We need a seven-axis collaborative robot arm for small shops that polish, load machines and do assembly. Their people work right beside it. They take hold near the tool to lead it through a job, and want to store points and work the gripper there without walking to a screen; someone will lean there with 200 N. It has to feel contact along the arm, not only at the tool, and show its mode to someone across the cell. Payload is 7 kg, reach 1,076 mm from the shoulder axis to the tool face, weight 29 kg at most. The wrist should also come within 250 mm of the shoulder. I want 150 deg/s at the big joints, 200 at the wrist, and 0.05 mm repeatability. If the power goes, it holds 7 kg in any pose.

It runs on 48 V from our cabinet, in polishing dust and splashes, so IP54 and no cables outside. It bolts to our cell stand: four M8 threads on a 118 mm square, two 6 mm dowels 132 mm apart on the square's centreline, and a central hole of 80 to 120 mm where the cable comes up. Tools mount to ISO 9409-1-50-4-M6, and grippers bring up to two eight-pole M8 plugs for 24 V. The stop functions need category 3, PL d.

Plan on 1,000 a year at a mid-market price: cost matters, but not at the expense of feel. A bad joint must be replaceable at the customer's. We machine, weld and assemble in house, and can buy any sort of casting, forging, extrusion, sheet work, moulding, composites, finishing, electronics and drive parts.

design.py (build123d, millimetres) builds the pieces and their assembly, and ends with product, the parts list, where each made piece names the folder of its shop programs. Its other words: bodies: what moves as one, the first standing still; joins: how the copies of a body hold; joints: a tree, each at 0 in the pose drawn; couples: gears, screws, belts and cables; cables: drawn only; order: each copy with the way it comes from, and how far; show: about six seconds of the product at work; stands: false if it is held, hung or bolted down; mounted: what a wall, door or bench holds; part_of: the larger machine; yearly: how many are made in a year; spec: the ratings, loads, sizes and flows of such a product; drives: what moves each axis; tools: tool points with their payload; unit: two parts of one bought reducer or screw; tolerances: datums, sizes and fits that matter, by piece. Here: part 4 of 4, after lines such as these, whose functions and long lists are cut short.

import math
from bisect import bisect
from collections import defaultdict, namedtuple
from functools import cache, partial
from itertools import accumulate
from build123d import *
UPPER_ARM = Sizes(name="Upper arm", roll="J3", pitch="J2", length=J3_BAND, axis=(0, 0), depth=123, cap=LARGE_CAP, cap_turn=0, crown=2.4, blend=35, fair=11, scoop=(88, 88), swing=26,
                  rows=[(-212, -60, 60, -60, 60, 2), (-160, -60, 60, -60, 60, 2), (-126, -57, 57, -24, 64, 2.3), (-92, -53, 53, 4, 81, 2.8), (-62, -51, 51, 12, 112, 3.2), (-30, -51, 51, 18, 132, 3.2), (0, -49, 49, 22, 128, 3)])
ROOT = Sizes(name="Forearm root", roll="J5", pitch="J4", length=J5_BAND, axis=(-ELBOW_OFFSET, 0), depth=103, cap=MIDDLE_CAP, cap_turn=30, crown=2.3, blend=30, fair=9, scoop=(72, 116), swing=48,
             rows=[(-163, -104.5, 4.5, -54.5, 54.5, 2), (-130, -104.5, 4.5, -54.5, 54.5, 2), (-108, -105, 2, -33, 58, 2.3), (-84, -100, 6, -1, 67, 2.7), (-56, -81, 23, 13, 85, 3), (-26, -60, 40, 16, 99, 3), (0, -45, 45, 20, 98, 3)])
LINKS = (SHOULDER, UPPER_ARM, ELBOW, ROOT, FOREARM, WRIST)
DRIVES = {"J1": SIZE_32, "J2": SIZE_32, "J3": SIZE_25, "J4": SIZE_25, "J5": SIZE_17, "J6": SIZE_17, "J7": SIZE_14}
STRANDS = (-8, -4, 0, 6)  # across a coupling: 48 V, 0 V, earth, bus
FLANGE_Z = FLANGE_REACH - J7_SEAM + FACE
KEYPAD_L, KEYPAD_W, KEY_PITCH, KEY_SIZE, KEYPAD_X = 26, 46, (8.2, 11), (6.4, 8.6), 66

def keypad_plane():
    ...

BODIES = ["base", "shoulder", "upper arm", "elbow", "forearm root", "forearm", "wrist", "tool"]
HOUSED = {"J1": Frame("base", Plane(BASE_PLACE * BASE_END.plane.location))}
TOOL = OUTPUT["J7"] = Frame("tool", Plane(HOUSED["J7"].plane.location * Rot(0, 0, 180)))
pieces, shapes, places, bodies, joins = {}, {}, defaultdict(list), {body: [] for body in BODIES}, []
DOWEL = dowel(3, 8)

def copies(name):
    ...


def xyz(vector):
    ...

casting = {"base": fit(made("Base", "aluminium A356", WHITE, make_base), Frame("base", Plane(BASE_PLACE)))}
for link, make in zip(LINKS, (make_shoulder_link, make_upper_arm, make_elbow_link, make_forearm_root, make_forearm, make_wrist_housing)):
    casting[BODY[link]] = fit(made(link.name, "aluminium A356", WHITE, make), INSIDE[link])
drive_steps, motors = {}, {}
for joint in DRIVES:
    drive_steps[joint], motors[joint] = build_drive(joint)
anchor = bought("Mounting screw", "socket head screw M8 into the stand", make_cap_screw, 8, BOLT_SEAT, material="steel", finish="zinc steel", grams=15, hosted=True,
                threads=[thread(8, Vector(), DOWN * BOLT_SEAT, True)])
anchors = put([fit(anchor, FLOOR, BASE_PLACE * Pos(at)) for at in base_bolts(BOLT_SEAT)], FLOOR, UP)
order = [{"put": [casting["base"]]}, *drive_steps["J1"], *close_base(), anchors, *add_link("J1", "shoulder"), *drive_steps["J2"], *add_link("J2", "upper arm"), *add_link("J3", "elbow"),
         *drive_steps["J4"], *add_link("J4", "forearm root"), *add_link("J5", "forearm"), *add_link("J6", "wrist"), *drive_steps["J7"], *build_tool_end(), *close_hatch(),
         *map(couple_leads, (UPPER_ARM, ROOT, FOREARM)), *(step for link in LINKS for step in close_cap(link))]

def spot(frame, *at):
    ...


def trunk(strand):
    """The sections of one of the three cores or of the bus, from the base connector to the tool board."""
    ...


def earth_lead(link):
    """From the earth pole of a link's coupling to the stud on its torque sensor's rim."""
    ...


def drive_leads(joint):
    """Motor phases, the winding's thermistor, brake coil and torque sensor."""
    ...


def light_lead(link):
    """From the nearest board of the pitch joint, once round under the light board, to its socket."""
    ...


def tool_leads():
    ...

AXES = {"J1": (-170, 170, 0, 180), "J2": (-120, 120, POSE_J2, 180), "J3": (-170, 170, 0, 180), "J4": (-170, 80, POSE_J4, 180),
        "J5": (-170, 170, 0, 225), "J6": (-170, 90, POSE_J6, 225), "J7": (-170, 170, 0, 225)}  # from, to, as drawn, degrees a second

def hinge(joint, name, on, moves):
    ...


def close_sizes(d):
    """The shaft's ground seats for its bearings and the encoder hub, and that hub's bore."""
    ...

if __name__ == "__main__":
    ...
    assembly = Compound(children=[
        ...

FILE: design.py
        *copies("Output flange 32"),  # Output flange 32
        *copies("Output tube 32"),  # Output tube 32
        *copies("Torque sensor 32"),  # Torque sensor 32
        *copies("Output ring 32"),  # Output ring 32
        *copies("Drive board large"),  # Drive board large
        *copies("Sensor board large"),  # Sensor board large
        *copies("Flexspline 32"),  # Flexspline 32
        *copies("Crossed roller outer ring 32"),  # Crossed roller outer ring 32
        *copies("Crossed roller inner ring 32"),  # Crossed roller inner ring 32
        *copies("Ring gear 32"),  # Ring gear 32
        *copies("Wave generator 32"),  # Wave generator 32
        *copies("Stator 32"),  # Stator 32
        *copies("Rotor 32"),  # Rotor 32
        *copies("Brake 32"),  # Brake 32
        *copies("Brake disc 32"),  # Brake disc 32
        *copies("Bearing 6805 outer ring"),  # Bearing 6805 outer ring
        *copies("Bearing 6805 inner ring"),  # Bearing 6805 inner ring
        *copies("Bearing 6702 outer ring"),  # Bearing 6702 outer ring
        *copies("Bearing 6702 inner ring"),  # Bearing 6702 inner ring
        *copies("Wave washer 6805"),  # Wave washer 6805
        *copies("Shaft seal 25x32"),  # Shaft seal 25x32
        *copies("Lip ring 32"),  # Lip ring 32
        *copies("O-ring 112x1"),  # O-ring 112x1
        *copies("O-ring 85.5x1"),  # O-ring 85.5x1
        *copies("Motor encoder ring 32"),  # Motor encoder ring 32
        *copies("Output encoder ring 15"),  # Output encoder ring 15
        *copies("Cable liner 32"),  # Cable liner 32
        *copies("Felt ring 14.5x24x3"),  # Felt ring 14.5x24x3
        *copies("Output encoder reader"),  # Output encoder reader
        *copies("Motor encoder reader"),  # Motor encoder reader
        *copies("Board grommet"),  # Board grommet
        *copies("Board spacer"),  # Board spacer
        *copies("Heat sink large"),  # Heat sink large
        *copies("Thermal pad large"),  # Thermal pad large
        *copies("Transistor large"),  # Transistor large
        *copies("Countersunk screw M2.5x22"),  # Countersunk screw M2.5x22
        *copies("Strain gauge large"),  # Strain gauge large
        *copies("Dowel 6x10"),  # Dowel 6x10
        *copies("Dowel 4x12"),  # Dowel 4x12
        *copies("Motor header"),  # Motor header
        *copies("Motor header pin"),  # Motor header pin
        *copies("Countersunk screw M2x6"),  # Countersunk screw M2x6
        *copies("Cap screw M4x10"),  # Cap screw M4x10
        *copies("Cap screw M2.5x8"),  # Cap screw M2.5x8
        *copies("Standoff 20"),  # Standoff 20
        *copies("Power socket"),  # Power socket
        *copies("Power lead clip"),  # Power lead clip
        *copies("Bus socket"),  # Bus socket
        *copies("Bus lead clip"),  # Bus lead clip
        *copies("Sensor socket"),  # Sensor socket
        *copies("Sensor lead clip"),  # Sensor lead clip
        *copies("Signal socket"),  # Signal socket
        *copies("Motor socket"),  # Motor socket
        *copies("Brake socket"),  # Brake socket
        *copies("Cap screw M2.5x5"),  # Cap screw M2.5x5
        *copies("Cap screw M4x16"),  # Cap screw M4x16
        *copies("Cap screw M2x6"),  # Cap screw M2x6
        *copies("Thread insert M3"),  # Thread insert M3
        *copies("Cap screw M3x35"),  # Cap screw M3x35
        *copies("Cap screw M6x25"),  # Cap screw M6x25
        *copies("Earth lug"),  # Earth lug
        *copies("Cap screw M3x6"),  # Cap screw M3x6
        *copies("Motor housing 25"),  # Motor housing 25
        *copies("Rear plate 25"),  # Rear plate 25
        *copies("Motor shaft 25"),  # Motor shaft 25
        *copies("Output flange 25"),  # Output flange 25
        *copies("Output tube 25"),  # Output tube 25
        *copies("Torque sensor 25"),  # Torque sensor 25
        *copies("Output ring 25"),  # Output ring 25
        *copies("Drive board middle"),  # Drive board middle
        *copies("Sensor board middle"),  # Sensor board middle
        *copies("Flexspline 25"),  # Flexspline 25
        *copies("Crossed roller outer ring 25"),  # Crossed roller outer ring 25
        *copies("Crossed roller inner ring 25"),  # Crossed roller inner ring 25
        *copies("Ring gear 25"),  # Ring gear 25
        *copies("Wave generator 25"),  # Wave generator 25
        *copies("Stator 25"),  # Stator 25
        *copies("Rotor 25"),  # Rotor 25
        *copies("Brake 25"),  # Brake 25
        *copies("Brake disc 25"),  # Brake disc 25
        *copies("Lip ring 25"),  # Lip ring 25
        *copies("O-ring 86x1"),  # O-ring 86x1
        *copies("O-ring 67.5x1"),  # O-ring 67.5x1
        *copies("Motor encoder ring 25"),  # Motor encoder ring 25
        *copies("Cable liner 25"),  # Cable liner 25
        *copies("Heat sink middle"),  # Heat sink middle
        *copies("Thermal pad middle"),  # Thermal pad middle
        *copies("Transistor middle"),  # Transistor middle
        *copies("Strain gauge middle"),  # Strain gauge middle
        *copies("Cap screw M4x14"),  # Cap screw M4x14
        *copies("Cap screw M4x30"),  # Cap screw M4x30
        *copies("Cap screw M5x20"),  # Cap screw M5x20
        *copies("Motor housing 17"),  # Motor housing 17
        *copies("Rear plate 17"),  # Rear plate 17
        *copies("Motor shaft 17"),  # Motor shaft 17
        *copies("Encoder hub small"),  # Encoder hub small
        *copies("Output flange 17"),  # Output flange 17
        *copies("Output tube 17"),  # Output tube 17
        *copies("Torque sensor 17"),  # Torque sensor 17
        *copies("Output ring 17"),  # Output ring 17
        *copies("Drive board small"),  # Drive board small
        *copies("Sensor board small"),  # Sensor board small
        *copies("Flexspline 17"),  # Flexspline 17
        *copies("Crossed roller outer ring 17"),  # Crossed roller outer ring 17
        *copies("Crossed roller inner ring 17"),  # Crossed roller inner ring 17
        *copies("Ring gear 17"),  # Ring gear 17
        *copies("Wave generator 17"),  # Wave generator 17
        *copies("Stator 17"),  # Stator 17
        *copies("Rotor 17"),  # Rotor 17
        *copies("Brake 17"),  # Brake 17
        *copies("Brake disc 17"),  # Brake disc 17
        *copies("Bearing 6803 outer ring"),  # Bearing 6803 outer ring
        *copies("Bearing 6803 inner ring"),  # Bearing 6803 inner ring
        *copies("Bearing 6701 outer ring"),  # Bearing 6701 outer ring
        *copies("Bearing 6701 inner ring"),  # Bearing 6701 inner ring
        *copies("Wave washer 6803"),  # Wave washer 6803
        *copies("Shaft seal 17x24"),  # Shaft seal 17x24
        *copies("Lip ring 17"),  # Lip ring 17
        *copies("O-ring 58x1"),  # O-ring 58x1
        *copies("O-ring 47.5x1"),  # O-ring 47.5x1
        *copies("Motor encoder ring 17"),  # Motor encoder ring 17
        *copies("Output encoder ring 12"),  # Output encoder ring 12
        *copies("Cable liner 17"),  # Cable liner 17
        *copies("Felt ring 11.5x16x3"),  # Felt ring 11.5x16x3
        *copies("Strain gauge small"),  # Strain gauge small
        *copies("Dowel 4x8"),  # Dowel 4x8
        *copies("Cap screw M3x8"),  # Cap screw M3x8
        *copies("Wrist power socket"),  # Wrist power socket
        *copies("Wrist power lead clip"),  # Wrist power lead clip
        *copies("Wrist motor socket"),  # Wrist motor socket
        *copies("Cap screw M3x10"),  # Cap screw M3x10
        *copies("Cap screw M3x25"),  # Cap screw M3x25
        *copies("Motor housing 14"),  # Motor housing 14
        *copies("Rear plate 14"),  # Rear plate 14
        *copies("Motor shaft 14"),  # Motor shaft 14
        *copies("Output flange 14"),  # Output flange 14
        *copies("Output tube 14"),  # Output tube 14
        *copies("Torque sensor 14"),  # Torque sensor 14
        *copies("Output ring 14"),  # Output ring 14
        *copies("Flexspline 14"),  # Flexspline 14
        *copies("Crossed roller outer ring 14"),  # Crossed roller outer ring 14
        *copies("Crossed roller inner ring 14"),  # Crossed roller inner ring 14
        *copies("Ring gear 14"),  # Ring gear 14
        *copies("Wave generator 14"),  # Wave generator 14
        *copies("Stator 14"),  # Stator 14
        *copies("Rotor 14"),  # Rotor 14
        *copies("Brake 14"),  # Brake 14
        *copies("Brake disc 14"),  # Brake disc 14
        *copies("Lip ring 14"),  # Lip ring 14
        *copies("O-ring 46x1"),  # O-ring 46x1
        *copies("O-ring 39.5x1"),  # O-ring 39.5x1
        *copies("Motor encoder ring 14"),  # Motor encoder ring 14
        *copies("Cable liner 14"),  # Cable liner 14
        *copies("Cap screw M3x20"),  # Cap screw M3x20
        *copies("Mounting screw"),  # Mounting screw
        *copies("Base gasket"),  # Base gasket
        *copies("Base cover"),  # Base cover
        *copies("Base connector"),  # Base connector
        *copies("Connector nut"),  # Connector nut
        *copies("Band half 142"),  # Band half 142
        *copies("Countersunk screw M4x14"),  # Countersunk screw M4x14
        *copies("Countersunk screw M2x5"),  # Countersunk screw M2x5
        *copies("Band half 136"),  # Band half 136
        *copies("Countersunk screw M4x12"),  # Countersunk screw M4x12
        *copies("Band half 120"),  # Band half 120
        *copies("Band half 109"),  # Band half 109
        *copies("Countersunk screw M3x12"),  # Countersunk screw M3x12
        *copies("Tool ring"),  # Tool ring
        *copies("Collar"),  # Collar
        *copies("Tool flange"),  # Tool flange
        *copies("Tool board"),  # Tool board
        *copies("Handle bracket"),  # Handle bracket
        *copies("Key board"),  # Key board
        *copies("Handle shell"),  # Handle shell
        *copies("Key foil"),  # Key foil
        *copies("Keypad"),  # Keypad
        *copies("Tool socket shell"),  # Tool socket shell
        *copies("Tool socket"),  # Tool socket
        *copies("Key lead grommet"),  # Key lead grommet
        *copies("Drag switch"),  # Drag switch
        *copies("Drag button"),  # Drag button
        *copies("Handle seal"),  # Handle seal
        *copies("O-ring 75.5x1.5"),  # O-ring 75.5x1.5
        *copies("Countersunk screw M2x8"),  # Countersunk screw M2x8
        *copies("Foil socket"),  # Foil socket
        *copies("Cap screw M2.5x6"),  # Cap screw M2.5x6
        *copies("Countersunk screw M2x10"),  # Countersunk screw M2x10
        *copies("Standoff 5"),  # Standoff 5
        *copies("Outlet socket"),  # Outlet socket
        *copies("Countersunk screw M3x10"),  # Countersunk screw M3x10
        *copies("Sponge seal 48.5x1.5"),  # Sponge seal 48.5x1.5
        *copies("Wrist hatch"),  # Wrist hatch
        *copies("Trunk coupling"),  # Trunk coupling
        *copies("Shoulder light ring"),  # Shoulder light ring
        *copies("Shoulder cap"),  # Shoulder cap
        *copies("Light board"),  # Light board
        *copies("Tapping screw 2.2x6.5"),  # Tapping screw 2.2x6.5
        *copies("Shoulder cap seal"),  # Shoulder cap seal
        *copies("Sponge seal 82.5x1.5"),  # Sponge seal 82.5x1.5
        *copies("Cap screw M2x5"),  # Cap screw M2x5
        *copies("Elbow light ring"),  # Elbow light ring
        *copies("Elbow cap"),  # Elbow cap
        *copies("Elbow cap seal"),  # Elbow cap seal
        *copies("Sponge seal 68.5x1.5"),  # Sponge seal 68.5x1.5
        *copies("Wrist light ring"),  # Wrist light ring
        *copies("Wrist cap"),  # Wrist cap
        *copies("Wrist cap seal"),  # Wrist cap seal
        *copies("Sponge seal 62.5x1.5"),  # Sponge seal 62.5x1.5
        *copies("Dowel 3x8"),  # Dowel 3x8
    ])

product = {
    "name": "Seven-axis collaborative robot arm, 7 kg",
    "yearly": 1000,
    "pieces": pieces,
    "bodies": bodies,
    "joins": joins,
    "joints": [*({**hinge(joint, joint, on, moves), "range": [low - drawn, high - drawn]} for (joint, (low, high, drawn, _)), on, moves in zip(AXES.items(), BODIES, BODIES[1:])),
               *(hinge(joint, f"{joint} rotor", HOUSED[joint].body, f"{joint} rotor") for joint in AXES)],
    # The flexspline stands still and the ring gear, with two more teeth, is the output.
    "couples": [{"follows": f"{joint} rotor", "drive": joint, "ratio": (DRIVES[joint].ratio + 1) * (1 if HOUSED[joint].body == on else -1), "between": [motors[joint].wave, motors[joint].gear], "unit": True} for joint, on in zip(AXES, BODIES)],

    "drives": [{"joint": joint, "by": [motors[joint].stator, motors[joint].rotor], "rated": d.rated, "peak": d.peak, "speed": AXES[joint][3], "brake": True} for joint, d in DRIVES.items()],
    "tools": [{"on": "Tool flange-1", "at": xyz(spot(TOOL, 0, 0, FLANGE_Z)[1]), "payload_kg": 7}],
    # Rails. The cabinet has the 48 V supply, the fuses, the contactor and the braking resistor. From the base connector each rail runs from board to board, in loose fine-stranded PTFE cores.
    #   Drives, 48 V behind the contactor, held to 20 A (40 A for a second): red and black, 2.5 mm2 and 40 A plugs up to the coupling in the forearm root; 1 mm2 and 15 A plugs for the wrist's 10 A.
    #   Logic, brakes and tool, 48 V ahead of the contactor, 4 A (2.4 A at most are drawn): two cores of the bus on 2 A poles, and a fuse on each board. It stays on in a stop, and the cabinet's battery backs it.
    #   5 V, 2 A (1.5 A at most are drawn), 3.3 V, 0.2 A for each processor and the gates' 12 V, 0.3 A: made on each drive board from the logic rail.
    #   24 V, 1.5 A for the two M8 sockets: made on the tool board from the logic rail, behind a fuse of its own, so that a gripper holds in a stop and can be opened afterwards.
    #   Earth, yellow: to one post of each drive board and of the tool board, and to the studs in upper arm and forearm root.
    # Bus, green: three unsheathed twisted pairs of 0.14 mm2 (CAN, the stop channels, the logic rail). Nothing holds cores or bus at a joint's output, so that they twist along the bore and on through the link.
    # Motors: each on the three-phase bridge of its own drive board (15, 8 or 4 A rated; 35, 18 or 9 A peak), by its pin header or, in the wrist, three orange cores; its winding's thermistor by the brown lead.
    # Brakes: each on two switches in series on that board, by the blue lead. Their discs hold 315, 131 and 32 N m at the joint.
    # Encoders: two reader chips on each drive board face the motor's and the output's code ring; both processors hear both.
    # Torque sensors: two bridges, converters and senders on the sensor board, one for each processor, by the coiled grey lead: five cores, over 520 long between its clips, under 330 degrees a metre.
    # Light boards: by the white leads, with a loop that lets the cap come 100 off. Keypad and drag switches: on the key board, by a grey lead to the tool board.
    # Stop: the button is on the cabinet's pendant. The drives halt the arm and close the brakes under torque; after 0.5 s the cabinet drops both channels and the contactor (stop category 1).
    #   Without any processor, channel 1 gates off the bridge's high sides and one brake switch, and channel 2 the gates' 12 V and the other switch.
    #   Controller and monitor each check force, speed and position, compare, and can each stop the drive alone. The monitor reads both channels, the 12 V and both switches back (category 3).
    #   With the contactor open, a key on the pendant raises the channels and frees one brake at a time.
    "cables": [*(cable for strand in range(len(STRANDS)) for cable in trunk(strand)), *map(earth_lead, (UPPER_ARM, ROOT)), *(cable for joint in AXES for cable in drive_leads(joint)), *map(light_lead, LINKS), *tool_leads()],
    "order": order,
    "tolerances": {name: held for d in DRIVES.values() for name, held in close_sizes(d).items()},
    "show": [{"move": {"J1": -50, "J2": 18, "J4": 8, "J6": 10, "J7": -50}, "seconds": 1.2},
             {"move": {"J2": -18, "J4": 22, "J6": -40}, "seconds": 0.9},
             {"move": {"J1": 60, "J3": -35, "J4": 30, "J5": 75, "J6": 0, "J7": 125}, "seconds": 1.6},
             {"move": {"J2": 16, "J3": 0, "J4": 14, "J5": 0, "J6": 2, "J7": 60}, "seconds": 1.2},
             {"move": {joint: 0 for joint in AXES}, "seconds": 1.2}],
    "stands": False,
    "mounted": ["Base-1"],
    "part_of": "robot cell with its stand",
    "spec": {"grams": 29000, "volts": 48, "ip": 54, "mates": [["Tool flange-1", "PCD 50"]], "loads": [{"on": "Handle shell-1", "newtons": 200, "way": [0, 0, -1], "at": xyz(spot(TOOL, keypad_plane().from_local_coords((KEY_PITCH[0], 0, 0)))[1])}]},
}
